Laboratories that purge or blend with two gases need a desktop two-channel gas flow controller. Their flow sensors and valves already sit in the gas lines. The operator sets a flow for each line, starts the run, watches both readings, and is warned at the desk and remotely when a flow leaves its limits. Wet fingers press the keys, hands lean on the case, and it is wiped with mild detergent. Dealers open it with ordinary hand tools and lay the opened case on the bench.

Each channel arrives on one four-pin M8 x 1 A-coded plug (IEC 61076-2-104), serving a 12 V, 3 W valve and a 15 mA sensor. Power comes from a 12 V adapter with a 5.5 x 2.1 mm barrel plug, centre positive. Remote start and alarm share a 9-way D-sub (IEC 60807-3).

The maker builds small laboratory instruments. It has machining, printing, sheet-metal and electronics benches, and regular suppliers of castings, mouldings, extrusions, circuit boards, cut films, coatings and cable.

| Need | Target or limit |
|---|---|
| Volume | 1,500 a year |
| Cost to make, without adapter | €70, with €30,000 of tooling spread over three years |
| Reading | 0 to 20 l/min in 0.01 steps, both channels together, legible at 0.7 m |
| Size with power plug fitted | 230 x 150 x 90 mm at most |
| Mass without adapter | 500 g at most |
| Face | sloped 5 to 20 degrees toward the user |
| Keys | clear click at 2 to 5 N; 20 N on any key must not tip the case |
| Rough handling | 100 N hand on the middle of the face; 50 N pull on the remote plug |
| Supply | 1 A at most; a short on one channel leaves the other running |
| Alarm contact | 24 V, 0.12 A; also signals loss of power |
| Surroundings | 5 to 40 °C, IP30, face proof against splashes |

## Design

## What the console has to carry

The gas stays outside, so the case holds only electronics. Two valves take 2 x 0.25 A and two sensors 2 x 0.015 A. With about 0.12 A for the console itself, the supply current is 0.65 A. That last share makes most of the heat in the case: 0.12 A x 12 V is 1.4 W. Spread over some 0.078 m² of surface at 8 W/m²K, it gives a rise of about 2 K, so the case needs no cooling vents.

The mechanical loads are a 20 N key press, a 100 N hand on the face and a 50 N pull on the remote plug.

## Getting the slope without tilting the mould

A wedge with a level seam and a sloped face is the obvious shape. But the keypad recess and the board bosses would then lean 11 degrees from the mould's pull. A 10 mm boss would be undercut by about 2 mm.

I keep the face parallel to the seam and tilt the whole case on two legs under its rear corners. A heel in front of them makes room for the cable ties. The heel tip lies 19.9 mm below the front knee of the underside and 103 mm behind it. The feet hold the two level, which gives 10.9 degrees. Both shells now pull square to the seam. The heel's back is square to its sole, so it has 19 degrees of draft.

The heel stops 24 mm short of the rear wall. Behind it the underside stands about 25 mm above the bench, which leaves the sounder's slots open. With the rear feet on the heel, the rear rim would overhang them, and about 5 N on it is estimated to lift the front. That is too little for a case that hands lean on, so the legs carry the rear feet. Each leg is 16 mm square, hollow and open to the inside, and pulls with the shell. A hand's weight on the rim then falls about 2 mm inside the feet.

Small domed feet sit 53 mm either side of the middle, the front pair well forward. A push square to the face at a key meets the bench about 68 mm in front of the rear feet, and the outer keys are only 30 mm off the middle.

## Shells: plastic, with no slides in the moulds

Without its legs, the case has about 78,000 mm² of skin. In 1 mm steel that weighs over 600 g, which breaks the mass limit alone. In 1.5 mm aluminium it is about 320 g and might pass, but it needs painting, standoffs and a separate bed for the keypad. In 2.4 mm ABS it is about 200 g, and the recess, bosses and cable anchors come with the moulding. At 4,500 sets in three years, the full tooling budget adds €6.70 a console.

That budget decides the moulds. The switch and sockets need seven openings across the pull, in two walls. Moulding them takes slides on two sides, so I mill them afterwards in two set-ups. The cable-tie bridges in the heel need no slides either: their tunnels are open below, and the two mould halves shut against each other on 4 degree flanks.

The 2.4 mm wall also suits the snap-in rocker, which takes 2.5 mm at most. The rocker's 23 mm bezel goes in the base, because the top shell is only 19.5 mm high.

A 2 mm lip on the base enters a rebate in the top with 0.15 mm of play a side. Four screws go in from below, through wells in long pillars, and bite in the top.

## Two flows on one stock display

A colour graphic screen would show more, but it costs more and needs a stronger controller. A 16 x 2 character module is enough: "F1 20.00 l/min" is 14 characters, and each channel gets a line. Its character fields are 5.55 mm high, so capitals are about 4.9 mm. Legibility at 0.7 m asks for about 4.1 mm, taking 20 minutes of arc.

The display's frame stands in an opening of the shell, 0.3 mm below the recess floor. That brings the characters within 2 mm of the clear window.

## Keys that click under an unbroken film

Separate push buttons need holes in the face, and wet fingers would feed water through the gaps. I use one unbroken polyester film over four 12.2 mm snap domes on a circuit board. The board lies on the moulded floor, which takes the press.

The spacer's thickness sets the feel. Dome and retaining tape stand 0.7 mm high. A 0.7 mm spacer would leave the film flat at rest, and the full 0.55 mm stroke would stretch it. With 0.4 mm, the film starts 0.3 mm above its plane and ends 0.25 mm below. Over the 4.75 mm sloping ring round the dome, the stretch is 0.3²/(2 x 4.75²), or 0.2 %, against 0.7 % for the thick spacer.

Each key has its own 24 x 17 mm cell with 3 mm webs between, wide enough for a steel-rule die. The cells breathe into the case through a 1 mm hole in the board at each key, a slot in the rear adhesive and a hole in the floor. All the films are flat and die cut, so the keypad needs no embossing tool.

## Plug forces go into the wall

Sockets soldered to the main board would save wiring, but plug forces would then reach the solder and board screws, and the board would have to meet the rear wall. I mount them in the rear wall, in one row 19 mm below the seam, and wire them. The power and channel necks have flats in matching holes, so they cannot turn as their nuts are tightened.

The D-sub's two posts share the 50 N pull. At 25 N on about 20 mm² of washer, the pull adds 1.3 MPa to the ABS. Tightening to 0.15 N·m already puts up to 13 MPa on it (0.15 N·m / (0.2 x 2.85 mm) / 20 mm²). The web between each post hole and the cut-out is only about 1.2 mm wide.

## Main board and bought parts

The 134 x 97 mm main board hangs under the face on six bosses, with its components below. The display stands on 3 mm spacers above it, and the lamps on 8 mm spacers that bring their tips just under the film. Each channel has its own current-limited feed. The alarm relay is held in while all is well, so it also drops out when power fails. The model doesn't show these circuits or the sounder yet.

Display, domes, lamps, switch, sockets, feet and fasteners are catalogue parts. Board and case use the same 2.9 x 9.5 mm thread-forming screw.

## Order of assembly

1. Fit the rocker and the ready-wired sockets to the base.
2. Laminate the keypad in a jig, test it, and stick it into the top shell.
3. Solder lamps and display to the main board. Lead the keypad cable through the board's window, then screw the board into the top.
4. Tie the harnesses to their bridges and plug them in. They are long enough to lay the top face down beside the base.
5. Close the case, drive four screws, then add feet and labels.

## Check against the brief

| Target | Verdict |
|---|---|
| 1,500 a year | met: moulded shells, die-cut films and stock parts suit it |
| Cost | not costed; served by slide-free moulds, the stock display and flat films; quotes and bench times have to be summed against €70 |
| Reading | both lines met, and character height up to about 33 degrees off square (4.1/4.9); flatter views and legibility through the film to be tested, and range and 0.01 steps with sensors |
| Size | met: 202 x 136 x 78 mm over plug and rocker, against 230 x 150 x 90 mm |
| Mass | met: about 375 g against 500 g |
| Slope | met: 10.9 degrees, within 5 to 20 |
| Key click | to be tested; estimated 3.4 N |
| 20 N on a key | met: every key's push falls inside the feet |
| 100 N on the face | to be tested. A 60 mm wide hand on the 101.5 mm floor gives 1,790 N·mm. On a 65 mm strip net of openings, that is 29 MPa, against about 40 MPa yield. The 3.8 mm vent hole there about doubles it at its edge, so the floor needs ribs unless the bonded board is shown to relieve it |
| 50 N on the remote plug | to be tested, because of the narrow webs; their stress, with the tightening, has to be worked out first |
| Supply | met by calculation: 0.65 A against 1 A |
| Short on one channel | to be tested; the feed's limit must lie between 0.265 and 0.615 A (1 - 0.265 - 0.12), and its heat be worked out |
| Alarm contact | wired for 0.12 A; to be tested |
| 5 to 40 °C | to be tested; the calculated rise is small |
| IP30 | to be tested; sound slots are 1.6 mm wide and the gaps under the tie bridges about 1.2 to 2.5 mm high |
| Splashes on the face | to be tested |
| Warning at the desk | alarm lamp drawn; sounder to be added and tested |
| Mild detergent | to be tested on shells and film edges |
| Opening with hand tools | met: four screws |

Some weak spots stay open. A push square to the face at its rear edge meets the bench about 5 mm behind the feet, and an estimated 55 N there lifts the front (3.7 N x 70 mm / 4.7 mm). A hand's weight on the front rim falls about 19 mm in front of the front feet, and an estimated 17 N there lifts the rear (3.7 N x 86 mm / 19 mm). On a side rim it falls about 11 mm outside the feet, and an estimated 18 N lifts the other side (3.7 N x 53 mm / 11 mm). For hands that lean on the case this is a miss: the feet must move out under the rims. The seam has no gasket. The film lies 1.1 mm below the rim, so liquid can stand there until wiped. Only the socket's spring contact holds the power plug; the buyer has still to say whether it needs a clip. Wired sockets also cost bench time.

design.py (build123d, millimetres) builds the pieces and their assembly, and ends with product, the parts list, where each made piece names the folder of its shop programs. Its other words: bodies: what moves as one, the first standing still; joins: how the copies of a body hold; joints: a tree, each at 0 in the pose drawn; holds_by: the pair that keeps a setting, or hand, or load; loose: taken away before the rest moves; flexible: thin and springy; stops: copies that meet at the end of a range; order: each copy with the way it comes from, and how far; show: about six seconds of the product at work; set: formed after fitting; yearly: how many are made in a year; spec: the ratings, loads, sizes and flows of such a product; harnesses: wires and cables with their ends, holds and runs, cut to length.

FILE: design.py
"""Desktop two-channel gas flow controller: a sloped console for two outside flow sensors and valves.

Case frame: z = 0 is the seam of the shells, x runs up the face to the rear, y to the user's left.
"""
from math import atan2, cos, degrees, radians, sin, tan

from build123d import *


# Case
FRONT, REAR, WIDTH = -88, 90.5, 130
RIM_Z, BELLY_Z = 19.5, -33
DRAFT, EDGE_R = 2, 2
BEVEL, BEVEL_X, BEVEL_Y = 15, 82, 55
REAR_LEAN = 6
KNEE_X, WEDGE = -47, 19  # the underside rises from the knee to the front, parallel to the heel's sole
HEEL_X, HEEL_H, HEEL_R = 63, 21, 3  # the heel's back is square to its sole
REVEAL = 0.4  # shadow line at the seam
WALL, INNER_R, INNER_DRAFT = 2.4, 1, 1  # the rocker's wings take 2.5 at most
REBATE, LIP_PLAY, LIP_H = 1.1, 0.15, 2
PILLARS = [(x, y) for x in (-75, 75) for y in (-39, 39)]
PILLAR_D, PILLAR_Z, PILLAR_H, WELL_D, SEAT_T, SCREW_HOLE = 9.4, 6, 48, 6.4, 2, 3.5
TIES = {"Power": (36, -24), "Channels": (36, -7), "Remote": (36, 10)}  # a bridge for each cable tie
BRIDGE_L, BRIDGE_W, BRIDGE_Z, BRIDGE_T, TUNNEL_L, SHUT_DRAFT = 10, 6, -39.5, 2, 5, 4
BOSS_D, PILOT_D = 6, 2.3  # for 2.9 mm thread-forming screws
ROOT_R = 0.8  # at the foot of bosses and pillars
SOUND_X, SOUND_SLOT, SOUND_PITCH, SOUND_SLOTS = 75, (14, 1.6), 5, 13  # the sounder's outlet, behind the heel
FOOT_R, FOOT_H, FOOT_Y = 5.5, 3, 53
FRONT_FOOT_R, FRONT_INSET = 6, 29  # half balls, well forward, so that a resting hand doesn't rock the case
LEG_X, LEG_W, LEG_R = 76.5, 16, 4  # under the rear corners, so that a hand on the rear rim doesn't tip the case
REAR_FOOT_X = 87  # as it lies on the bench
LABEL_L, LABEL_H, LABEL_R, LABEL_T = 38, 10.5, 2, 0.1
LABEL_AT = (-24, -10.5)

# Keypad
RECESS_L, RECESS_W, RECESS_DEPTH = 158, 101.5, 2.5
KEYPAD_L, KEYPAD_W, KEYPAD_R = RECESS_L - 0.8, RECESS_W - 0.8, 0.5
ADHESIVE_T, CIRCUIT_T, SPACER_T, RETAINER_T, OVERLAY_T = 0.1, 0.8, 0.4, 0.05, 0.125  # adhesive included
WINDOW_X, WINDOW, WINDOW_R = 45, (16, 60), 2.5
SIGHT = (22, 68)  # opening in the layers under the window
KEY_X, KEY_PITCH = 10, 20
CELL, CELL_PLAY = (24, 17), 0.25  # each key's opening in the spacer, with bonded webs between
KEYS = [(KEY_X, (1.5 - n) * KEY_PITCH) for n in range(4)]
KEY_NAMES = ["up", "down", "program", "start"]
DOME_D, DOME_T, DOME_TOP, CROWN_D, KEY_STROKE = 12.2, 0.1, 6.5, 3.5, 0.55
LIFT_D = 16  # a dome stands proud of the spacer, and lifts retainer and overlay so far across
VENT_X, VENT_SLOT, VENT_HOLE = KEY_X - 3.5, (6, 84), 1  # the keys breathe into the case through board, adhesive and floor
RETAINER = tuple(side - 2 * CELL_PLAY for side in CELL)
DOME_H = KEY_STROKE + DOME_T
OVERLAY_LIFT = DOME_H + RETAINER_T - SPACER_T
LAMPS = [(-24.5 - 10 * n, 30) for n in range(4)] + [(-64.5, -36.5)]  # F1, F2, remote, alarm, power
LAMP_WINDOW, LAMP_HOLE = 4, 3.8
TAIL_AT, TAIL_SLOT = (-24, -12), (13, 20)  # the keypad's socket
FLOOR_Z = RIM_Z - RECESS_DEPTH
CEILING_Z = FLOOR_Z - WALL
CIRCUIT_Z = FLOOR_Z + ADHESIVE_T
SPACER_Z = CIRCUIT_Z + CIRCUIT_T
OVERLAY_Z = SPACER_Z + SPACER_T

# Display: standard 1602 module, 80 x 36, holes on 75 x 31
LCD, LCD_FRAME, LCD_VIEW, LCD_FRONT = (36, 80), (24.3, 71.3), (16, 64.5), 7.6
LCD_SCREWS = [(WINDOW_X + x, y) for x in (-15.5, 15.5) for y in (-37.5, 37.5)]
PITCH, PIN_HOLE = 2.54, 1
LCD_PINS = [(WINDOW_X + 15.5, 32 - PITCH * n) for n in range(16)]
LCD_TABS = [(side * (LCD_FRAME[0] / 2 - 0.25), y) for side in (-1, 1) for y in (-25, 0, 25)]
LCD_GAP, LCD_SPACER, LCD_HOLE = 0.3, 3, 2.5

# Main board
BOARD_X, BOARD_L, BOARD_W, BOARD_R, BOARD_T = -1, 134, 97, 3, 1.6
BOARD_SCREWS = [(x, y) for x in (-45, 0, 45) for y in (-44, 44)]
LAMP_SPACER, LEAD_HOLE = 8, 0.9
LCD_Z = FLOOR_Z - LCD_GAP - LCD_FRONT  # the frame stands in the shell's opening
BOARD_Z = LCD_Z - BOARD_T - LCD_SPACER  # the side toward the keypad; the parts hang underneath
HEADERS = {"J1": (-2, -36), "J2": (-8, -14), "J3": (-8, 24), "J4": (-42, -8)}  # pin 1 of each
VOLTS, AMPS, VALVE_AMPS, SENSOR_AMPS = 12, 0.65, 0.25, 0.015
KEYPAD_NETS = [f"KEY_{name.upper()}" for name in KEY_NAMES] + ["GND"]
CHANNEL_NETS = [[f"FEED{n}", f"VALVE{n}", "GND", f"SIGNAL{n}"] for n in (1, 2)]
REMOTE_NETS = {1: "ALARM_COM", 2: "ALARM_NO", 3: "ALARM_NC", 5: "START_A", 6: "START_K"}

# Switch and sockets
ROCKER_AT, ROCKER_BEZEL, ROCKER_D = (28, -21.5), 23, 16
ROCKER_PIVOT, ROCKER_TIP = 1, 14
ROCKER_HOLE, ROCKER_KEY, ROCKER_KEY_TO = 20.1, 2.4, 11.1  # keyed 20 mm snap-in cut-out
SOCKET_DROP = 19  # the sockets stand in one row on the rear wall
NECK_D, NECK_HOLE, FLATS_PLAY, PANEL_NUT = 12, 12.2, 0.1, 14  # M12 x 1 necks, kept from turning by two flats
JACK_Y, JACK_FLATS = -24, 11  # DC barrel socket 5.5 x 2.1
JACK_FLANGE, JACK_NECK, JACK_TAIL, PLUG_L = 2, 14, -18.5, 20
JACK_TAGS = [(0, 0), (0, -4), (0, 4)]  # pin, sleeve and an unused switch
CHANNEL_YS, CHANNEL_FLATS, CHANNEL_FACE, CHANNEL_TAIL = (52, -52), 10.5, 8, -7
CHANNEL_PINS = [(1.7, -0.5), (1.075, 1.45), (-1.7, -0.5), (-1.075, 1.45)]  # M8 A-coded, IEC 61076-2-104
DSUB_Y, DSUB_CUT, DSUB_FIXING, DSUB_HOLE = 6, (21.4, 11.4, 3.2), 25, 3.2  # D-sub 9, IEC 60807-3
DSUB_PINS = [(2.77 * (2 - n), 1.42) for n in range(5)] + [(2.77 * (1.5 - n), -1.42) for n in range(4)]
DSUB_LOCKS = (-DSUB_FIXING / 2, DSUB_FIXING / 2)
DSUB_FLANGE, DSUB_TAIL = 0.8, -8
POST_THREAD, POST_PITCH, POST_HEX, WASHER_T = 2.85, 0.635, 4.75, 0.5  # jack posts, 4-40 UNC
ROCKER_BACK, ROCKER_TABS = -14, (-3.5, 3.5)

UP = (Align.CENTER, Align.CENTER, Align.MIN)
DOWN = (Align.CENTER, Align.CENTER, Align.MAX)
KNEE = Vector(KNEE_X, 0, BELLY_Z)
HEEL_TIP = Vector(HEEL_X - HEEL_H * sin(radians(WEDGE)), 0, BELLY_Z - HEEL_H * cos(radians(WEDGE)))
SLOPE = degrees(atan2(KNEE.Z - HEEL_TIP.Z, HEEL_TIP.X - KNEE.X))  # knee and heel lie level
FRONT_FEET = [Location(KNEE, (0, WEDGE, 0)) * Pos(-FRONT_INSET, y) for y in (-FOOT_Y, FOOT_Y)]
FOOT_CENTRE = Rot(0, -SLOPE, 0) * FRONT_FEET[0]
CASE = Location((0, 0, FRONT_FOOT_R - FOOT_CENTRE.position.Z), (0, -SLOPE, 0))
REAR_FEET = [CASE.inverse() * Pos(REAR_FOOT_X, y, FOOT_H) for y in (-FOOT_Y, FOOT_Y)]  # the legs' soles lie level
RIGHT_WALL = Pos(0, -WIDTH / 2) * Rot(90 + DRAFT, 0, 0)
LEFT_WALL = Pos(0, WIDTH / 2) * Rot(-90 - DRAFT, 0, 0)
SOCKET_WALL = Pos(REAR, 0) * Rot(0, REAR_LEAN, 0) * Plane.YZ.location * Pos(0, -SOCKET_DROP)
ROCKER = RIGHT_WALL * Pos(ROCKER_AT)
JACK, DSUB = SOCKET_WALL * Pos(JACK_Y, 0), SOCKET_WALL * Pos(DSUB_Y, 0)
CHANNELS = [SOCKET_WALL * Pos(y, 0, -WALL) for y in CHANNEL_YS]


def outline(inset=0, radius=0):
    """The case's outline at the seam."""
    with BuildSketch() as sketch:
        with Locations(((FRONT + REAR) / 2, 0)):
            Rectangle(REAR - FRONT - 2 * inset, WIDTH - 2 * inset)
        if radius:
            fillet(sketch.vertices(), radius)
    return sketch.sketch


def d_shape(width, height, radius):
    with BuildSketch() as sketch:
        Trapezoid(width, height, 80, rotation=180)
        fillet(sketch.vertices(), radius)
    return sketch.sketch


def double_d(d, flats, radius=0):
    with BuildSketch() as sketch:
        Circle(d / 2)
        Rectangle(2 * d, flats, mode=Mode.INTERSECT)
        if radius:
            fillet([corner for corner in sketch.vertices() if abs(corner.Y) > 1], radius)
    return sketch.sketch


def top_form(inset, radius):
    with BuildPart() as form:
        extrude(outline(inset), RIM_Z - inset, taper=DRAFT)
        for x, y, tilt in ((BEVEL_X, 0, (0, BEVEL, 0)), (0, BEVEL_Y, (-BEVEL, 0, 0)), (0, -BEVEL_Y, (BEVEL, 0, 0))):
            split(bisect_by=Plane(Location((x, y, RIM_Z), tilt)).offset(-inset), keep=Keep.BOTTOM)
        fillet(form.edges().filter_by_position(Axis.Z, 1, RIM_Z + 1), radius)
    return form.part


def base_form(inset, radius):
    wedge, nose = tan(radians(WEDGE)), FRONT - 10
    with BuildPart() as form:
        with BuildSketch(Plane.XZ) as side:
            Polygon((nose, RIM_Z), (nose, BELLY_Z + (KNEE_X - nose) * wedge), (KNEE_X, BELLY_Z),
                    (HEEL_TIP.X - (BELLY_Z - HEEL_TIP.Z) / wedge, BELLY_Z), (HEEL_TIP.X, HEEL_TIP.Z), (HEEL_X, BELLY_Z),
                    *[(REAR + z * tan(radians(REAR_LEAN)), z) for z in (BELLY_Z, RIM_Z)], align=None)
            if inset:
                offset(amount=-inset, kind=Kind.INTERSECTION)
            fillet(side.vertices().group_by(Axis.Y)[1].sort_by(Axis.X)[1:3], HEEL_R + inset)
        extrude(amount=WIDTH, both=True)
        with BuildSketch(Plane(Rot(180, 0, 0))):
            add(outline(inset))
        extrude(amount=1 - HEEL_TIP.Z, taper=DRAFT, mode=Mode.INTERSECT)
        blends = form.faces().filter_by(GeomType.CYLINDER).edges().filter_by(Axis.Y)
        fillet(form.edges().filter_by_position(Axis.Z, HEEL_TIP.Z - 1, -1) - blends, radius)
    return form.part


def top_outside():
    with BuildPart() as outside:
        add(top_form(0, EDGE_R))
        with BuildSketch(Plane(Location((0, 0, RIM_Z), (180, 0, 0)))):
            RectangleRounded(RECESS_L, RECESS_W, KEYPAD_R)
        extrude(amount=RECESS_DEPTH, taper=INNER_DRAFT, mode=Mode.SUBTRACT)
    return outside.part


def flared(d, height):
    """Radius of a drafted round, height away from where its diameter is d."""
    return d / 2 + height * tan(radians(INNER_DRAFT))


def make_top_shell():
    with BuildPart() as top:
        add(top_form(0, EDGE_R))
        add(top_form(WALL, INNER_R), mode=Mode.SUBTRACT)
        with BuildSketch(Plane(Location((0, 0, RIM_Z - 1), (180, 0, 0)))):  # floor of the keypad's recess
            RectangleRounded(RECESS_L + 2 * WALL, RECESS_W + 2 * WALL, WALL)
        extrude(amount=RIM_Z - 1 - CEILING_Z, taper=DRAFT)
        extrude(outline(REBATE, INNER_R), LIP_H + 0.4, taper=DRAFT, mode=Mode.SUBTRACT)
        for places, z in ((PILLARS, PILLAR_Z), (BOARD_SCREWS, BOARD_Z)):
            with Locations(*[(x, y, z) for x, y in places]):
                Cone(BOSS_D / 2, flared(BOSS_D, CEILING_Z - z), CEILING_Z - z, align=UP)
                fillet(top.edges(Select.LAST).group_by(Axis.Z)[-1], ROOT_R)
                Cone(PILOT_D / 2 + 0.05, PILOT_D / 2 - 0.05, CEILING_Z - z, align=UP, mode=Mode.SUBTRACT)
        add(top_outside(), mode=Mode.INTERSECT)
        with BuildSketch(Plane.XY.offset(CEILING_Z)):
            with Locations((WINDOW_X, 0)):
                RectangleRounded(LCD_FRAME[0] + 1, LCD_FRAME[1] + 1, INNER_R)
            with Locations(TAIL_AT):
                RectangleRounded(*TAIL_SLOT, WINDOW_R)
            with Locations(*LAMPS, (VENT_X, 0)):
                Circle(LAMP_HOLE / 2)
        extrude(amount=WALL, taper=INNER_DRAFT, mode=Mode.SUBTRACT)
    return top.part


def tie_blocks(length, top):
    """The tie bridges, or the tunnels under them: both have the same flanks, where the mould shuts."""
    with BuildPart() as blocks:
        with BuildSketch(Plane.XY.offset(HEEL_TIP.Z)), Locations(*TIES.values()):
            Rectangle(length, BRIDGE_W)
        extrude(amount=top - HEEL_TIP.Z, taper=SHUT_DRAFT)
    return blocks.part


def underside_openings():
    """Wells for the screws, tunnels for the cable ties, and the sound slots."""
    with BuildPart() as openings:
        with Locations(*[(x, y, PILLAR_Z - SEAT_T) for x, y in PILLARS]):
            Cone(flared(WELL_D, PILLAR_H), WELL_D / 2, PILLAR_H, align=DOWN)
            Cone(flared(SCREW_HOLE, SEAT_T), SCREW_HOLE / 2, SEAT_T, align=UP)
        add(tie_blocks(TUNNEL_L, BRIDGE_Z - BRIDGE_T))
        with BuildSketch(Plane.XY.offset(BELLY_Z)), Locations((SOUND_X, 0)), GridLocations(0, SOUND_PITCH, 1, SOUND_SLOTS):
            SlotOverall(*SOUND_SLOT)
        extrude(amount=WALL, taper=DRAFT)
    return openings.part


def rear_legs(inset):
    """The legs under the rear corners, or the hollows in them."""
    with BuildPart() as legs:
        with BuildSketch(Plane(Location((0, 0, BELLY_Z + inset + 1), (180, 0, 0)))), Locations((LEG_X, -FOOT_Y), (LEG_X, FOOT_Y)):
            RectangleRounded(LEG_W - 2 * inset, LEG_W - 2 * inset, LEG_R - inset)
        extrude(amount=30, taper=DRAFT)
        with Locations(*[foot * Pos(0, 0, inset) for foot in REAR_FEET]):  # cut level with the bench
            Box(2 * LEG_W, 2 * LEG_W, LEG_W, align=DOWN, mode=Mode.SUBTRACT)
    return legs.part


def base_blank():
    """Walls, lip, pillars, legs and bridges, without any opening."""
    with BuildPart() as room:
        add(base_form(WALL, INNER_R))
        with Locations(*[(x, y, PILLAR_Z) for x, y in PILLARS]):
            Cone(flared(PILLAR_D, PILLAR_H), PILLAR_D / 2, PILLAR_H, align=DOWN, mode=Mode.SUBTRACT)
        fillet(room.edges(Select.NEW).filter_by_position(Axis.Z, HEEL_TIP.Z, -1), ROOT_R)
        add(tie_blocks(BRIDGE_L, BRIDGE_Z), mode=Mode.SUBTRACT)
        add(rear_legs(WALL))
    with BuildPart() as base:
        extrude(outline(REBATE + LIP_PLAY, INNER_R), LIP_H, taper=DRAFT)
        with BuildSketch(Plane(Location((0, 0, LIP_H), (180, 0, 0)))):
            add(outline(WALL - 0.1, INNER_R / 2))
        extrude(amount=LIP_H, taper=INNER_DRAFT, mode=Mode.SUBTRACT)
        add(base_form(0, EDGE_R))
        add(rear_legs(0))
        add(room.part, mode=Mode.SUBTRACT)
        with Locations(*PILLARS):
            Cone(flared(PILLAR_D, PILLAR_Z), PILLAR_D / 2, PILLAR_Z, align=UP)
        with BuildSketch():
            add(outline(-1))
            add(outline(REVEAL, EDGE_R - REVEAL), mode=Mode.SUBTRACT)
        extrude(amount=-REVEAL, mode=Mode.SUBTRACT)
    return base.part


def make_base_shell():
    with BuildPart() as base:
        add(base_blank())
        add(underside_openings(), mode=Mode.SUBTRACT)
        with BuildSketch(Plane(ROCKER).offset(1)):
            Circle(ROCKER_HOLE / 2)
            with Locations((ROCKER_KEY_TO / 2, 0)):
                SlotOverall(ROCKER_KEY_TO, ROCKER_KEY)
        extrude(amount=-WALL - 2, mode=Mode.SUBTRACT)
        with BuildSketch(Plane(SOCKET_WALL).offset(1)):
            for ys, flats in (([JACK_Y], JACK_FLATS), (CHANNEL_YS, CHANNEL_FLATS)):
                with Locations(*[(y, 0) for y in ys]):
                    add(double_d(NECK_HOLE, flats + FLATS_PLAY, INNER_R))
            with Locations((DSUB_Y, 0)):
                add(d_shape(*DSUB_CUT))
                with GridLocations(DSUB_FIXING, 0, 2, 1):
                    Circle(DSUB_HOLE / 2)
        extrude(amount=-WALL - 2, mode=Mode.SUBTRACT)
    return base.part


def keypad_layer(thickness, windows):
    """One sheet of the keypad; windows: (middle, size)."""
    with BuildPart() as layer:
        with BuildSketch():
            RectangleRounded(KEYPAD_L, KEYPAD_W, KEYPAD_R)
            for middle, size in windows:
                with Locations(middle):
                    RectangleRounded(*size, WINDOW_R, mode=Mode.SUBTRACT)
            with Locations(*LAMPS):
                Circle(LAMP_WINDOW / 2, mode=Mode.SUBTRACT)
        extrude(amount=thickness)
    return layer.part


def make_keypad_adhesive():
    return keypad_layer(ADHESIVE_T, [((WINDOW_X, 0), SIGHT), (TAIL_AT, TAIL_SLOT), ((VENT_X, 0), VENT_SLOT)])


def make_keypad_board():
    with BuildPart() as board:
        add(keypad_layer(CIRCUIT_T, [((WINDOW_X, 0), SIGHT)]))
        with Locations(*[(VENT_X, y) for _, y in KEYS]):
            Hole(VENT_HOLE / 2)
    return board.part


def make_keypad_spacer():
    """Double-sided, light-tight film: it bonds the overlay all round each key and each window."""
    return keypad_layer(SPACER_T, [((WINDOW_X, 0), WINDOW), *[(key, CELL) for key in KEYS]])


def draped_film(size, radius, thickness, domes, lift):
    """A flat film as it lies once it is rolled down round the domes."""
    with BuildPart() as film:
        with BuildSketch():
            RectangleRounded(*size, radius)
        extrude(amount=thickness)
        for z, mode in ((thickness, Mode.ADD), (0, Mode.SUBTRACT)):
            with Locations(*[(x, y, z) for x, y in domes]):
                Cone(LIFT_D / 2, DOME_TOP / 2, lift, align=UP, mode=mode)
    return film.part


def make_dome_retainer():
    """Tapes one dome down on its pads. The spacer's cell locates it; its edges are free, so it draws in and lies slack."""
    return draped_film(RETAINER, WINDOW_R - CELL_PLAY, RETAINER_T, [(0, 0)], DOME_H)


def make_overlay():
    """One unbroken film. At a key it goes from 0.3 over its plane to 0.25 under, and hardly stretches: the key snaps from 3.4 N to 2.2 N."""
    return draped_film((KEYPAD_L, KEYPAD_W), KEYPAD_R, OVERLAY_T, KEYS, OVERLAY_LIFT)


def make_label():
    with BuildPart() as label:
        with BuildSketch():
            RectangleRounded(LABEL_L, LABEL_H, LABEL_R)
        extrude(amount=LABEL_T)
    return label.part


def make_main_board():
    """Parts side up; it is fitted turned over about x, so the case's places are sketched from underneath."""
    with BuildPart() as board:
        with BuildSketch(Plane(Rot(180, 0, 0))):
            with Locations((BOARD_X, 0)):
                RectangleRounded(BOARD_L, BOARD_W, BOARD_R)
            with Locations(TAIL_AT):
                RectangleRounded(*TAIL_SLOT, WINDOW_R, mode=Mode.SUBTRACT)
            for places, d in ((BOARD_SCREWS, SCREW_HOLE), (LCD_SCREWS, LCD_HOLE), (LCD_PINS, PIN_HOLE)):
                with Locations(*places):
                    Circle(d / 2, mode=Mode.SUBTRACT)
            with Locations(*LAMPS), GridLocations(0, PITCH, 1, 2):
                Circle(LEAD_HOLE / 2, mode=Mode.SUBTRACT)
        extrude(amount=-BOARD_T)
    return board.part


# Bought parts

def make_dome_legs():
    r = DOME_D / 2
    skin = [(CROWN_D / 2, KEY_STROKE), (DOME_TOP / 2, KEY_STROKE), (r - 0.5, 0), (r, 0)]
    with BuildPart() as legs:
        with BuildSketch(Plane.XZ):
            Polygon(*skin, *[(x, z + DOME_T) for x, z in skin[::-1]], align=None)
        revolve()
        with PolarLocations(9, 4):
            Cylinder(5.2, 2, mode=Mode.SUBTRACT)
    return legs.part


def make_dome_crown():
    """The middle of the same sheet as the legs; it snaps down on to the centre pad."""
    with BuildPart() as crown:
        Cylinder(CROWN_D / 2, DOME_T, align=UP)
    return crown.part


def make_display_board():
    with BuildPart() as board:
        Box(*LCD, BOARD_T, align=DOWN)
        for places, d in ((LCD_SCREWS, LCD_HOLE), (LCD_PINS, PIN_HOLE)):
            with Locations(*[(x - WINDOW_X, y) for x, y in places]):
                Hole(d / 2)
        with Locations(*LCD_TABS):
            Box(0.7, 2.7, BOARD_T, align=DOWN, mode=Mode.SUBTRACT)
        with Locations((-2, 16, -BOARD_T), (-2, -16, -BOARD_T)):  # chips under epoxy
            Cone(6, 8, 2, align=DOWN)
    return board.part


def make_display_frame():
    with BuildPart() as frame:
        Box(*LCD_FRAME, LCD_FRONT, align=UP)
        Box(LCD_FRAME[0] - 1, LCD_FRAME[1] - 1, LCD_FRONT - 0.5, align=UP, mode=Mode.SUBTRACT)
        Box(*LCD_VIEW, LCD_FRONT, align=UP, mode=Mode.SUBTRACT)
        with Locations(*LCD_TABS):  # tabs, turned over behind the board
            Box(0.5, 2.5, BOARD_T, align=DOWN)
            with Locations((0, 0, -BOARD_T)):
                Box(2, 2.5, 0.5, align=DOWN)
    return frame.part


def make_display_screen():
    with BuildPart() as screen:
        Box(LCD_FRAME[0] - 1, LCD_FRAME[1] - 1, LCD_FRONT - 0.5, align=UP)
        with Locations((0, 0, LCD_FRONT - 0.5)), GridLocations(5.95, 3.55, 2, 16):  # character fields
            Box(5.55, 2.95, 0.25, align=UP)
    return screen.part


def make_display_header():
    with BuildPart() as header:
        with Locations((0, -7.5 * PITCH)):
            Box(PITCH, 16 * PITCH, PITCH, align=UP)
            with Locations((0, 0, -3)), GridLocations(0, PITCH, 1, 16):
                Box(0.64, 0.64, 9, align=UP)
    return header.part


def make_lamp():
    with BuildPart() as lamp:
        Cylinder(1.5, 5.3, align=UP)
        fillet(lamp.edges().sort_by(Axis.Z)[-1], 1.4)
        Cylinder(1.9, 1, align=UP)
        with GridLocations(0, PITCH, 1, 2):
            Box(0.5, 0.5, LAMP_SPACER + BOARD_T + 1, align=DOWN)
    return lamp.part


def make_sleeve(d, bore, length):
    with BuildPart() as sleeve:
        Cylinder(d / 2, length, align=UP)
        Hole(bore / 2)
    return sleeve.part


def make_nut(thread, flats, height):
    with BuildPart() as nut:
        with BuildSketch():
            RegularPolygon(flats / 2, 6, major_radius=False)
            Circle(thread / 2, mode=Mode.SUBTRACT)
        extrude(amount=height)
    return nut.part


def make_lock_nut(thread, flats, hexagon, height):
    with BuildPart() as nut:
        add(make_nut(thread, flats, hexagon))
        add(make_sleeve(0.95 * flats, thread, height))  # collar round the nylon ring
    return nut.part


def make_screw(d, length, head_d, head_h, point):
    with BuildPart() as screw:
        Cylinder(head_d / 2, head_h, align=UP)
        fillet(screw.edges().sort_by(Axis.Z)[-1], 0.4 * head_h)
        Cylinder(d / 2, length, align=DOWN)
        chamfer(screw.edges().sort_by(Axis.Z)[0], point)
        with Locations((0, 0, head_h)), PolarLocations(0, 2, angular_range=180):  # cross recess
            Box(head_d / 2, d / 5, head_h / 2, align=DOWN, mode=Mode.SUBTRACT)
    return screw.part


def make_switch_body():
    r = ROCKER_HOLE / 2
    with BuildPart() as body:
        Cylinder(ROCKER_BEZEL / 2, 2, align=UP)
        fillet(body.edges().sort_by(Axis.Z)[-1], 1.6)
        Cylinder(r - 0.15, -ROCKER_BACK, align=DOWN)
        with Locations((r, 0)):  # key against turning
            Box(1, ROCKER_KEY - 0.4, 6, align=DOWN)
        with BuildSketch(Plane.YZ):  # snap wings
            Polygon((r - 1, -WALL), (r - 1, ROCKER_BACK + 1), (r + 0.6, -WALL - 0.4), (r, -WALL), align=None)
            mirror(about=Plane.YZ)
        extrude(amount=2.5, both=True)
        with Locations((0, 0, ROCKER_PIVOT)):
            Sphere(ROCKER_D / 2 + 0.2, mode=Mode.SUBTRACT)
        with Locations(*[(x, 0, ROCKER_BACK) for x in ROCKER_TABS]):  # 4.8 mm push-on tabs
            Box(0.8, 4.8, 8, align=DOWN)
    return body.part


def make_switch_rocker():
    with BuildPart() as rocker:
        Sphere(ROCKER_D / 2)
        split(bisect_by=Plane.XY.offset(-4))
        with Locations((0, 0, 20.5)):  # hollow for the finger
            Cylinder(18, 2 * ROCKER_D, rotation=(90, 0, 0), mode=Mode.SUBTRACT)
    return rocker.part


def make_power_socket():
    with BuildPart() as jack:
        Cylinder(6.9, JACK_FLANGE, align=UP)
        chamfer(jack.edges().sort_by(Axis.Z)[-1], 0.5)
        extrude(double_d(NECK_D, JACK_FLATS), -JACK_NECK)
        with Locations((0, 0, JACK_FLANGE - 10)):
            Cylinder(2.8, 10, align=UP, mode=Mode.SUBTRACT)  # as narrow as the sleeve's contact spring
            Cylinder(1, 9, align=UP)
        with Locations(*[(x, y, JACK_TAIL) for x, y in JACK_TAGS]):
            Box(2.2, 0.4, -JACK_TAIL - JACK_NECK, align=UP)
    return jack.part


def make_power_plug():
    with BuildPart() as plug:
        Cylinder(4.5, PLUG_L - 8, align=UP)
        fillet(plug.edges().sort_by(Axis.Z)[-1], 1)
        Cone(4.4, 1.9, PLUG_L, align=UP)  # bend relief
        Cylinder(5.5 / 2, 9.5, align=DOWN)
        Cylinder(2.1 / 2, 9.5, align=DOWN, mode=Mode.SUBTRACT)
    return plug.part


def make_channel_socket():
    """Fitted from within, ready wired; the hexagon bears on the inside of the wall."""
    with BuildPart() as shell:
        extrude(double_d(NECK_D, CHANNEL_FLATS), CHANNEL_FACE)
        with BuildSketch():
            RegularPolygon(PANEL_NUT / 2, 6, major_radius=False, rotation=30)
        extrude(amount=-3)
        Cylinder(5, -CHANNEL_TAIL, align=DOWN)
        Hole(4)
    return shell.part


def make_channel_insert():
    with BuildPart() as insert:
        with Locations((0, 0, 1)):
            Cylinder(4, 1 - CHANNEL_TAIL, align=DOWN)  # the leads are potted in
            Cylinder(2.7, 6.5, align=UP)
            with Locations(*CHANNEL_PINS):
                Cylinder(0.55, 6.5, align=UP, mode=Mode.SUBTRACT)
    return insert.part


def make_remote_socket():
    with BuildPart() as shell:
        with BuildSketch():
            RectangleRounded(30.8, 12.5, 1)
            with GridLocations(DSUB_FIXING, 0, 2, 1):
                Circle(DSUB_HOLE / 2, mode=Mode.SUBTRACT)
        extrude(amount=DSUB_FLANGE)
        extrude(d_shape(17.3, 7.9, 2.5), DSUB_FLANGE + 6)
        extrude(d_shape(20.4, 10.7, 3), -4.5)
        with Locations(*DSUB_PINS):
            Cylinder(0.7, -DSUB_TAIL, align=DOWN)  # solder cups
            Cylinder(0.55, DSUB_FLANGE + 6, align=UP, mode=Mode.SUBTRACT)
    return shell.part


def make_screw_lock():
    with BuildPart() as lock:
        add(make_nut(POST_THREAD, POST_HEX, 5))
        with Locations((0, 0, 1)):
            Cylinder(POST_THREAD / 2, 9, align=DOWN)
    return lock.part


def make_foot(radius, height):
    with BuildPart() as foot:
        with Locations((0, 0, radius - height)):
            Sphere(radius)
        split(bisect_by=Plane.XY, keep=Keep.BOTTOM)
    return foot.part


if __name__ == "__main__":
    label, lamp = make_label(), make_lamp()
    front_foot, rear_foot = make_foot(FRONT_FOOT_R, FRONT_FOOT_R), make_foot(FOOT_R, FOOT_H)
    dome_legs, dome_crown, dome_retainer = make_dome_legs(), make_dome_crown(), make_dome_retainer()
    tapping_screw, display_screw = make_screw(2.9, 9.5, 5.5, 2.4, 1.1), make_screw(2, 10, 4, 1.6, 0.25)
    lamp_spacer, display_spacer = make_sleeve(4.5, 3.2, LAMP_SPACER), make_sleeve(4, 2.2, LCD_SPACER)
    display_nut, channel_nut = make_lock_nut(2, 4, 1.6, 2.2), make_nut(NECK_D, PANEL_NUT, 3)
    lock_nut, washer = make_lock_nut(POST_THREAD, POST_HEX, 2.6, 3.6), make_sleeve(6, 3.2, WASHER_T)
    channel_socket, channel_insert, screw_lock = make_channel_socket(), make_channel_insert(), make_screw_lock()
    over = Rot(180, 0, 0)
    assembly = Compound(children=[
        CASE * make_base_shell(),  # Base shell-1
        CASE * make_top_shell(),  # Top shell-1
        CASE * Pos(0, 0, FLOOR_Z) * make_keypad_adhesive(),  # Keypad adhesive-1
        CASE * Pos(0, 0, CIRCUIT_Z) * make_keypad_board(),  # Keypad board-1
        CASE * Pos(0, 0, SPACER_Z) * make_keypad_spacer(),  # Keypad spacer-1
        *[CASE * Pos(x, y, SPACER_Z) * dome_legs for x, y in KEYS],  # Dome legs
        *[CASE * Pos(x, y, SPACER_Z + KEY_STROKE) * dome_crown for x, y in KEYS],  # Dome crown
        *[CASE * Pos(x, y, SPACER_Z) * dome_retainer for x, y in KEYS],  # Dome retainer
        CASE * Pos(0, 0, OVERLAY_Z) * make_overlay(),  # Overlay-1
        CASE * Pos(0, 0, BOARD_Z) * over * make_main_board(),  # Main board-1
        *[CASE * Pos(x, y, BOARD_Z - BOARD_T) * over * tapping_screw for x, y in BOARD_SCREWS],  # Board screw
        *[CASE * Pos(x, y, BOARD_Z) * lamp_spacer for x, y in LAMPS],  # LED spacer
        *[CASE * Pos(x, y, BOARD_Z + LAMP_SPACER) * lamp for x, y in LAMPS],  # LED
        CASE * Pos(*LCD_PINS[0], BOARD_Z) * make_display_header(),  # Display header-1
        CASE * Pos(WINDOW_X, 0, LCD_Z) * make_display_board(),  # Display board-1
        CASE * Pos(WINDOW_X, 0, LCD_Z) * make_display_frame(),  # Display frame-1
        CASE * Pos(WINDOW_X, 0, LCD_Z) * make_display_screen(),  # Display screen-1
        *[CASE * Pos(x, y, BOARD_Z) * display_spacer for x, y in LCD_SCREWS],  # Display spacer
        *[CASE * Pos(x, y, LCD_Z) * display_screw for x, y in LCD_SCREWS],  # Display screw
        *[CASE * Pos(x, y, BOARD_Z - BOARD_T) * over * display_nut for x, y in LCD_SCREWS],  # Display nut
        CASE * ROCKER * make_switch_body(),  # Switch body-1
        CASE * ROCKER * Pos(0, 0, ROCKER_PIVOT) * Rot(0, ROCKER_TIP, 0) * make_switch_rocker(),  # Switch rocker-1
        CASE * JACK * make_power_socket(),  # Power socket-1
        CASE * JACK * Pos(0, 0, -WALL) * over * make_nut(NECK_D, PANEL_NUT, 4.3),  # Power socket nut-1
        CASE * JACK * Pos(0, 0, JACK_FLANGE) * make_power_plug(),  # Power plug-1
        *[CASE * place * channel_socket for place in CHANNELS],  # Channel socket
        *[CASE * place * channel_insert for place in CHANNELS],  # Channel insert
        *[CASE * place * Pos(0, 0, WALL) * channel_nut for place in CHANNELS],  # Channel nut
        CASE * DSUB * make_remote_socket(),  # Remote socket-1
        *[CASE * DSUB * Pos(y, 0, DSUB_FLANGE) * screw_lock for y in DSUB_LOCKS],  # Jack post
        *[CASE * DSUB * Pos(y, 0, -WALL) * over * washer for y in DSUB_LOCKS],  # Jack post washer
        *[CASE * DSUB * Pos(y, 0, -WALL - WASHER_T) * over * lock_nut for y in DSUB_LOCKS],  # Jack post nut
        *[CASE * Pos(x, y, PILLAR_Z - SEAT_T) * over * tapping_screw for x, y in PILLARS],  # Case screw
        *[CASE * place * front_foot for place in FRONT_FEET],  # Front foot
        *[CASE * place * rear_foot for place in REAR_FEET],  # Rear foot
        CASE * RIGHT_WALL * Pos(LABEL_AT) * label,  # Label-1
        *[CASE * LEFT_WALL * Pos(side * LABEL_AT[0], -LABEL_AT[1]) * label for side in (-1, 1)],  # Label
    ])


def at(x, y, z, on=Pos()):
    """A point of the case, or of one of its walls, as it lies on the bench."""
    return list((CASE * on * Pos(x, y, z)).position)


def way(x, y, z, on=Pos()):
    return list(Vector(at(x, y, z, on)) - Vector(at(0, 0, 0, on)))


def copies(name, count):
    return [f"{name}-{n + 1}" for n in range(count)]


def put(names, side, travel):
    return {"put": names, "from": side, "travel": travel}


def thread(male, d, pitch, start, end):
    return {"male": male, "d": d, "pitch": pitch, "from": [0, 0, start], "to": [0, 0, end]}


ABOVE, BELOW = way(0, 0, 1), way(0, 0, -1)
BEHIND, WITHIN = way(0, 0, 1, SOCKET_WALL), way(0, 0, -1, SOCKET_WALL)
FEET = copies("Front foot", 2) + copies("Rear foot", 2)
DISPLAY = "backlit LCD module, 16 x 2 characters, board 80 x 36, 5 V 30 mA"
SWITCH = "round rocker switch, keyed hole 20, on-off, 6 A 250 V"
DOME = "snap dome switch 12.2 mm, four legs, 3.3 N"
POWER = "panel DC jack 5.5 x 2.1, M12 x 1 neck with flats, sprung sleeve contact, 24 V 1 A"
CHANNEL = "circular connector M8 A, 4 pins, panel, rear mount, M12 x 1 neck with flats, potted leads, 30 V, 3 A"
CHANNEL_WIRES = [("brown", VALVE_AMPS + SENSOR_AMPS), ("white", VALVE_AMPS), ("blue", SENSOR_AMPS), ("black", 0.001)]


def socket_back(copy, by, wall, z, pins):
    return {"on": copy, "by": by, "at": at(0, 0, z, wall), "out": way(0, 0, -1, wall),
            "pins": {str(n): at(x, y, z, wall) for n, (x, y) in enumerate(pins, 1)}}


def tied(name):
    return {"tie": {"tie": "Base shell-1", "at": at(*TIES[name], BRIDGE_Z + 2), "along": way(-1, 0, 0)}}


def header(ref):
    return {"board": "Main board-1", "ref": ref}


# Each harness is crimped, soldered, sleeved and tested on the bench, and goes in with its sockets: the M8 sockets from within,
# the others with their small plugs ahead. Beyond its tie it is long enough to lay the lid face down to the right of the base.
HARNESSES = [
    {"name": "Keypad", "after": "@keypad",  # plugged first, then led through the main board's window
     "ends": {"keys": {"board": "Keypad board-1", "ref": "J1"}, "main": {**header("J4"), "after": "Board screw-6"}},
     "runs": [["keys", 52, at(-24, -12, -10), at(-33, -12, -18), "main"]],
     "wires": [[net, f"keys.{n}", f"main.{n}", "AWG28 grey", 0.001] for n, net in enumerate(KEYPAD_NETS, 1)]},
    {"name": "Power", "after": "Jack post nut-2",
     "ends": {"inlet": socket_back("Power socket-1", "solder", JACK, JACK_TAIL, JACK_TAGS), "main": header("J1"),
              **{name: {"on": "Switch body-1", "by": "spade 4.8", "at": at(x, 0, ROCKER_BACK - 2, ROCKER), "out": way(0, 0, -1, ROCKER)}
                 for name, x in zip(("live", "switched"), ROCKER_TABS)}},
     "holds": tied("Power"),
     "runs": [["inlet", 66, at(52, -20, -14), at(32, -18, -15), "live"], ["inlet", 45, "tie"],
              ["switched", 52, at(38, -26, -22), at(49, -28, -29), "tie"],
              {"via": ["tie", 120, at(15, -30, -32), at(0, -48, -28), at(-18, -54, -26), at(-24, -42, -22), at(-10, -35, -22), "main"],
               "cover": "twisted"}],
     "wires": [["DC_IN", "inlet.1", "live.1", "AWG22 red", AMPS], ["VIN", "switched.1", "main.1", "AWG22 orange", AMPS],
               ["GND", "inlet.2", "main.2", "AWG22 black", AMPS]]},
    {"name": "Channels", "after": "Jack post nut-2",
     "ends": {"main": header("J2"), **{f"f{n}": socket_back(f"Channel insert-{n}", "lead", place, CHANNEL_TAIL, CHANNEL_PINS)
                                       for n, place in enumerate(CHANNELS, 1)}},
     "holds": tied("Channels"),
     "runs": [{"via": ["f1", 96, at(60, 44, -24), at(52, 16, -42), "tie"], "cover": "twisted"},
              {"via": ["f2", 86, at(60, -46, -26), at(53, -24, -44), "tie"], "cover": "twisted"},
              {"via": ["tie", 165, at(10, -12, -31), at(-15, -22, -28), at(-35, -36, -28), at(-48, -24, -27), at(-38, -7, -28),
                       at(-16, -6, -25), "main"], "cover": "ties"}],
     "wires": [[net, f"main.{4 * n + pin}", f"f{n + 1}.{pin}", f"AWG26 {colour}", amps]
               for n, nets in enumerate(CHANNEL_NETS) for pin, (net, (colour, amps)) in enumerate(zip(nets, CHANNEL_WIRES), 1)]},
    {"name": "Remote", "after": "Jack post nut-2",
     "ends": {"main": header("J3"), "dsub": socket_back("Remote socket-1", "solder", DSUB, DSUB_TAIL, DSUB_PINS)},
     "holds": tied("Remote"),
     "runs": [{"via": ["dsub", 58, "tie"], "cover": "sleeve"},
              {"via": ["tie", 205, at(10, 9, -31), at(-20, 6, -28), at(-48, 10, -27), at(-60, 30, -22), at(-46, 51, -27), at(-18, 50, -27),
                       at(-8, 36, -24), "main"], "cover": "ties"}],
     "wires": [[net, f"main.{n}", f"dsub.{n}", f"AWG26 {colour}", 0.12]  # all at the alarm contact's load
               for (n, net), colour in zip(REMOTE_NETS.items(), ("yellow", "violet", "green", "white", "grey"))]},
    {"name": "Adapter lead",  # comes on the bought mains adapter; only its last stretch is drawn
     "ends": {"plug": {"on": "Power socket-1", "drawn": "Power plug-1", "by": "barrel", "at": at(0, 0, JACK_FLANGE + PLUG_L, JACK), "out": BEHIND},
              "adapter": {"by": "open", "at": [190, -25, 12], "out": [-1, 0, 0.35]}},
     "runs": [["plug", 85, [146, -25, 31], "adapter"]],
     "cables": [{"kind": "2x0.34 PVC cable", "d": 3.2, "from": "plug", "to": "adapter",
                 "cores": [["DC_IN", "1", "1", "red", AMPS], ["GND", "2", "2", "black", AMPS]]}]},
]

product = {
    "name": "Desktop two-channel gas flow controller",
    "yearly": 1500,
    "pieces": {
        "Base shell": {"folder": "base_shell", "material": "ABS", "finish": "#ddd8cc plastic"},
        "Top shell": {"folder": "top_shell", "material": "ABS", "finish": "#ddd8cc plastic"},
        "Keypad adhesive": {"folder": "keypad_adhesive", "material": "PET", "finish": "clear", "flexible": True},
        "Keypad board": {"folder": "keypad_board", "material": "FR4", "finish": "black"},
        "Keypad spacer": {"folder": "keypad_spacer", "material": "PET", "finish": "#1c1b20 plastic", "flexible": True},
        "Dome retainer": {"folder": "dome_retainer", "material": "PET", "finish": "#2f72c0 plastic", "flexible": True, "set": True},
        "Overlay": {"folder": "overlay", "material": "PET", "finish": "#1c1b20 clear", "flexible": True, "set": True},  # smoke tint, print left off
        "Main board": {"folder": "main_board", "material": "FR4", "finish": "green"},
        "Label": {"folder": "label", "material": "PET", "finish": "white plastic", "flexible": True},
        "Dome legs": {"bought": DOME, "material": "stainless spring steel 301", "finish": "nickel", "grams": 0.05},
        "Dome crown": {"bought": DOME, "material": "stainless spring steel 301", "finish": "nickel", "grams": 0.008},
        "Display board": {"bought": DISPLAY, "material": "glass-filled epoxy board", "finish": "green", "grams": 9.7},
        "Display frame": {"bought": DISPLAY, "material": "mild steel", "finish": "black", "grams": 8},
        "Display screen": {"bought": DISPLAY, "material": "glass and acrylic light guide", "finish": "#8f94f5, lit", "grams": 15.2},
        "Display header": {"bought": "pin header 1x16, 2.54 mm pitch, straight", "material": "brass, gold flash", "finish": "black plastic", "grams": 0.9},
        "Display spacer": {"bought": "round spacer M2 x 3, bore 2.2, outside 4, nylon", "material": "pa6", "finish": "natural white nylon", "grams": 0.03},
        "Display screw": {"bought": "ISO7045 M2x10"},
        "Display nut": {"bought": "ISO10511 M2"},
        "LED": {"bought": "green LED 3 mm, 2.1 V 20 mA, long leads", "material": "epoxy, tinned leads", "finish": "#8fc040, lit", "grams": 0.15},
        "LED spacer": {"bought": "round spacer 4.5 x 8, bore 3.2, nylon", "material": "pa6", "finish": "black plastic", "grams": 0.1},
        "Switch body": {"bought": SWITCH, "material": "pa6", "finish": "black plastic", "grams": 4.1},
        "Switch rocker": {"bought": SWITCH, "material": "pc", "finish": "black plastic", "grams": 1.6},
        "Power socket": {"bought": POWER, "material": "pa6, brass contacts", "finish": "black plastic", "grams": 2.4,
                         "threads": [thread(True, NECK_D, 1, -JACK_NECK, 0)]},
        "Power socket nut": {"bought": POWER, "material": "brass, nickel plated", "finish": "nickel", "grams": 2.1,
                             "threads": [thread(False, NECK_D, 1, 0, 4.3)]},
        "Power plug": {"bought": "DC plug 5.5 x 2.1, moulded on the lead of a 12 V 2 A adapter", "material": "pvc, brass", "finish": "black plastic", "grams": 4},
        "Channel socket": {"bought": CHANNEL, "material": "brass, nickel plated", "finish": "nickel", "grams": 7.8,
                           "threads": [thread(True, NECK_D, 1, 0, CHANNEL_FACE), thread(False, 8, 1, 1, CHANNEL_FACE)]},
        "Channel insert": {"bought": CHANNEL, "material": "pa66, brass contacts", "finish": "black plastic", "grams": 1.3},
        "Channel nut": {"bought": CHANNEL, "material": "brass, nickel plated", "finish": "nickel", "grams": 1.4, "threads": [thread(False, NECK_D, 1, 0, 3)]},
        "Remote socket": {"bought": "D-sub 9 panel socket, female, solder cups, 3 A", "material": "tinned steel, pbt", "finish": "nickel", "grams": 6},
        "Jack post": {"bought": "D-sub jack post, 4-40 UNC, stud 8 long", "material": "brass, nickel plated", "finish": "nickel", "grams": 1,
                      "threads": [thread(True, POST_THREAD, POST_PITCH, 0, -8)]},
        "Jack post washer": {"bought": "small washer 3.2 x 6 x 0.5, ISO 7092", "material": "steel, zinc plated", "finish": "zinc steel", "grams": 0.08},
        "Jack post nut": {"bought": "nylon-insert lock nut 4-40 UNC, small pattern, 4.75 across flats", "material": "steel, zinc plated",
                          "finish": "zinc steel", "grams": 0.3, "threads": [thread(False, POST_THREAD, POST_PITCH, 0, 2.6)]},
        "Board screw": {"bought": "TAPPING 2.9x9.5"},
        "Case screw": {"bought": "TAPPING 2.9x9.5"},
        "Front foot": {"bought": "self-adhesive domed bumper, 12 across, 6 high", "material": "rubber", "finish": "grey rubber", "grams": 0.5},
        "Rear foot": {"bought": "self-adhesive domed bumper, 10 across, 3 high", "material": "rubber", "finish": "grey rubber", "grams": 0.15},
    },
    "bodies": {"case": ["Base shell-1"], "rocker": ["Switch rocker-1"], "plug": ["Power plug-1"],
               **{f"{name} key": [crown] for name, crown in zip(KEY_NAMES, copies("Dome crown", 4))}},
    "joins": [
        ["Keypad adhesive-1", "Top shell-1", "glue"],
        ["Keypad board-1", "Keypad adhesive-1", "glue"],
        ["Keypad spacer-1", "Keypad board-1", "glue"],
        *[[retainer, "Keypad board-1", "glue"] for retainer in copies("Dome retainer", 4)],
        *[[legs, retainer, "glue"] for legs, retainer in zip(copies("Dome legs", 4), copies("Dome retainer", 4))],
        ["Overlay-1", "Keypad spacer-1", "glue"],
        ["Display header-1", "Main board-1", "solder"],
        ["Display header-1", "Display board-1", "solder"],
        ["Display frame-1", "Display board-1", "stake"],  # the module comes with its tabs twisted
        *[[f"Channel insert-{n}", f"Channel socket-{n}", "press"] for n in (1, 2)],  # the socket comes with its insert fixed
        *[[led, "Main board-1", "solder"] for led in copies("LED", 5)],
        ["Switch body-1", "Base shell-1", "snap"],
        *[[name, "Base shell-1", "glue"] for name in FEET + copies("Label", 3)],
    ],
    "joints": [
        {"name": "power", "type": "hinge", "on": "case", "moves": "rocker", "at": at(0, 0, ROCKER_PIVOT, ROCKER), "axis": way(0, -1, 0, ROCKER),
         "range": [0, 2 * ROCKER_TIP], "holds_by": ["Switch rocker-1", "Switch body-1"]},  # by its own over-centre spring
        {"name": "unplug", "type": "slide", "on": "case", "moves": "plug", "at": at(0, 0, 0, JACK), "axis": BEHIND, "range": [0, 12], "loose": True},
        # A dome is one sheet that snaps through and springs back, and the two films over it bend with it
        *[{"name": name, "type": "slide", "on": "case", "moves": f"{name} key", "at": at(x, y, SPACER_Z + DOME_H - DOME_T / 2), "axis": BELOW,
           "range": [0, KEY_STROKE]} for name, (x, y) in zip(KEY_NAMES, KEYS)],
    ],
    "stops": [{"joint": name, "at": KEY_STROKE, "between": [crown, "Keypad board-1"]} for name, crown in zip(KEY_NAMES, copies("Dome crown", 4))],
    "order": [
        {"put": ["Base shell-1"]},
        put(["Switch body-1", "Switch rocker-1"], way(0, 0, 1, ROCKER), 30),
        put(["Power socket-1"], BEHIND, 50),
        put(["Power socket nut-1"], WITHIN, 20),
        *[put([f"Channel socket-{n}", f"Channel insert-{n}"], WITHIN, 20) for n in (1, 2)],
        put(copies("Channel nut", 2), BEHIND, 20),  # 1 Nm
        put(["Remote socket-1"], BEHIND, 20),
        put(copies("Jack post", 2), BEHIND, 20),
        put(copies("Jack post washer", 2), WITHIN, 10),
        put(copies("Jack post nut", 2), WITHIN, 10),  # held while the post is turned to 0.15 Nm
        {"group": "top", "steps": [
            {"put": ["Top shell-1"]},
            {"group": "keypad", "steps": [  # laminated in a jig, on pins through two lamp holes, and tested before it is stuck in
                {"put": ["Keypad board-1"]},
                put(["Keypad adhesive-1"], BELOW, 20),
                put(["Keypad spacer-1"], ABOVE, 20),
                put(copies("Dome legs", 4) + copies("Dome crown", 4), ABOVE, 20),
                put(copies("Dome retainer", 4), ABOVE, 20),
                put(["Overlay-1"], ABOVE, 20),
            ]},
            put(["@keypad"], ABOVE, 20),
            {"group": "board", "steps": [
                {"put": ["Main board-1"]},
                put(["Display header-1", *copies("Display spacer", 4), *copies("LED spacer", 5)], ABOVE, 20),
                put(copies("LED", 5), ABOVE, 25),
                put(["Display board-1", "Display frame-1", "Display screen-1"], ABOVE, 25),
                put(copies("Display screw", 4), ABOVE, 25),
                put(copies("Display nut", 4), BELOW, 20),
            ]},
            put(["@board"], BELOW, 30),
            put(copies("Board screw", 6), BELOW, 25),
        ]},
        put(["@top"], ABOVE, 45),
        put(copies("Case screw", 4), BELOW, 55),
        put(FEET, [0, 0, -1], 10),
        put(["Label-1"], way(0, 0, 1, RIGHT_WALL), 10),
        put(["Label-2", "Label-3"], way(0, 0, 1, LEFT_WALL), 10),
        put(["Power plug-1"], BEHIND, 40),
    ],
    "harnesses": HARNESSES,
    "spec": {
        "size": [202, 136, 78], "grams": 375, "volts": VOLTS, "watts": 8, "ip": 30, "range_c": [5, 40],
        "mates": [[f"Channel socket-{n}", "M8x1", at(0, 0, CHANNEL_FACE, place), BEHIND] for n, place in enumerate(CHANNELS, 1)]
                 + [["Power socket-1", "DC barrel 5.5 x 2.1", at(0, 0, JACK_FLANGE, JACK), BEHIND],
                    ["Remote socket-1", "D-sub 9", at(0, 0, DSUB_FLANGE, DSUB), BEHIND]],
        "loads": [{"on": "Top shell-1", "newtons": 20, "way": BELOW, "at": at(*KEYS[1], FLOOR_Z)},  # a hard press on a key
                  {"on": "Top shell-1", "newtons": 100, "way": BELOW, "at": at(0, 0, FLOOR_Z)},  # a hand leaning on the face
                  {"on": "Remote socket-1", "newtons": 50, "way": BEHIND, "at": at(0, 0, DSUB_FLANGE, DSUB)}],  # its plug pulled
    },
    "show": [
        {"move": {"power": 2 * ROCKER_TIP}, "seconds": 0.6},
        {"move": {"power": 0}, "seconds": 0.6},
        {"light": True, "seconds": 1.2},
        *[{"move": {name: stroke}, "seconds": 0.35} for name in ("program", "up", "down", "start") for stroke in (KEY_STROKE, 0)],
        {"light": True, "seconds": 1},
    ],
}
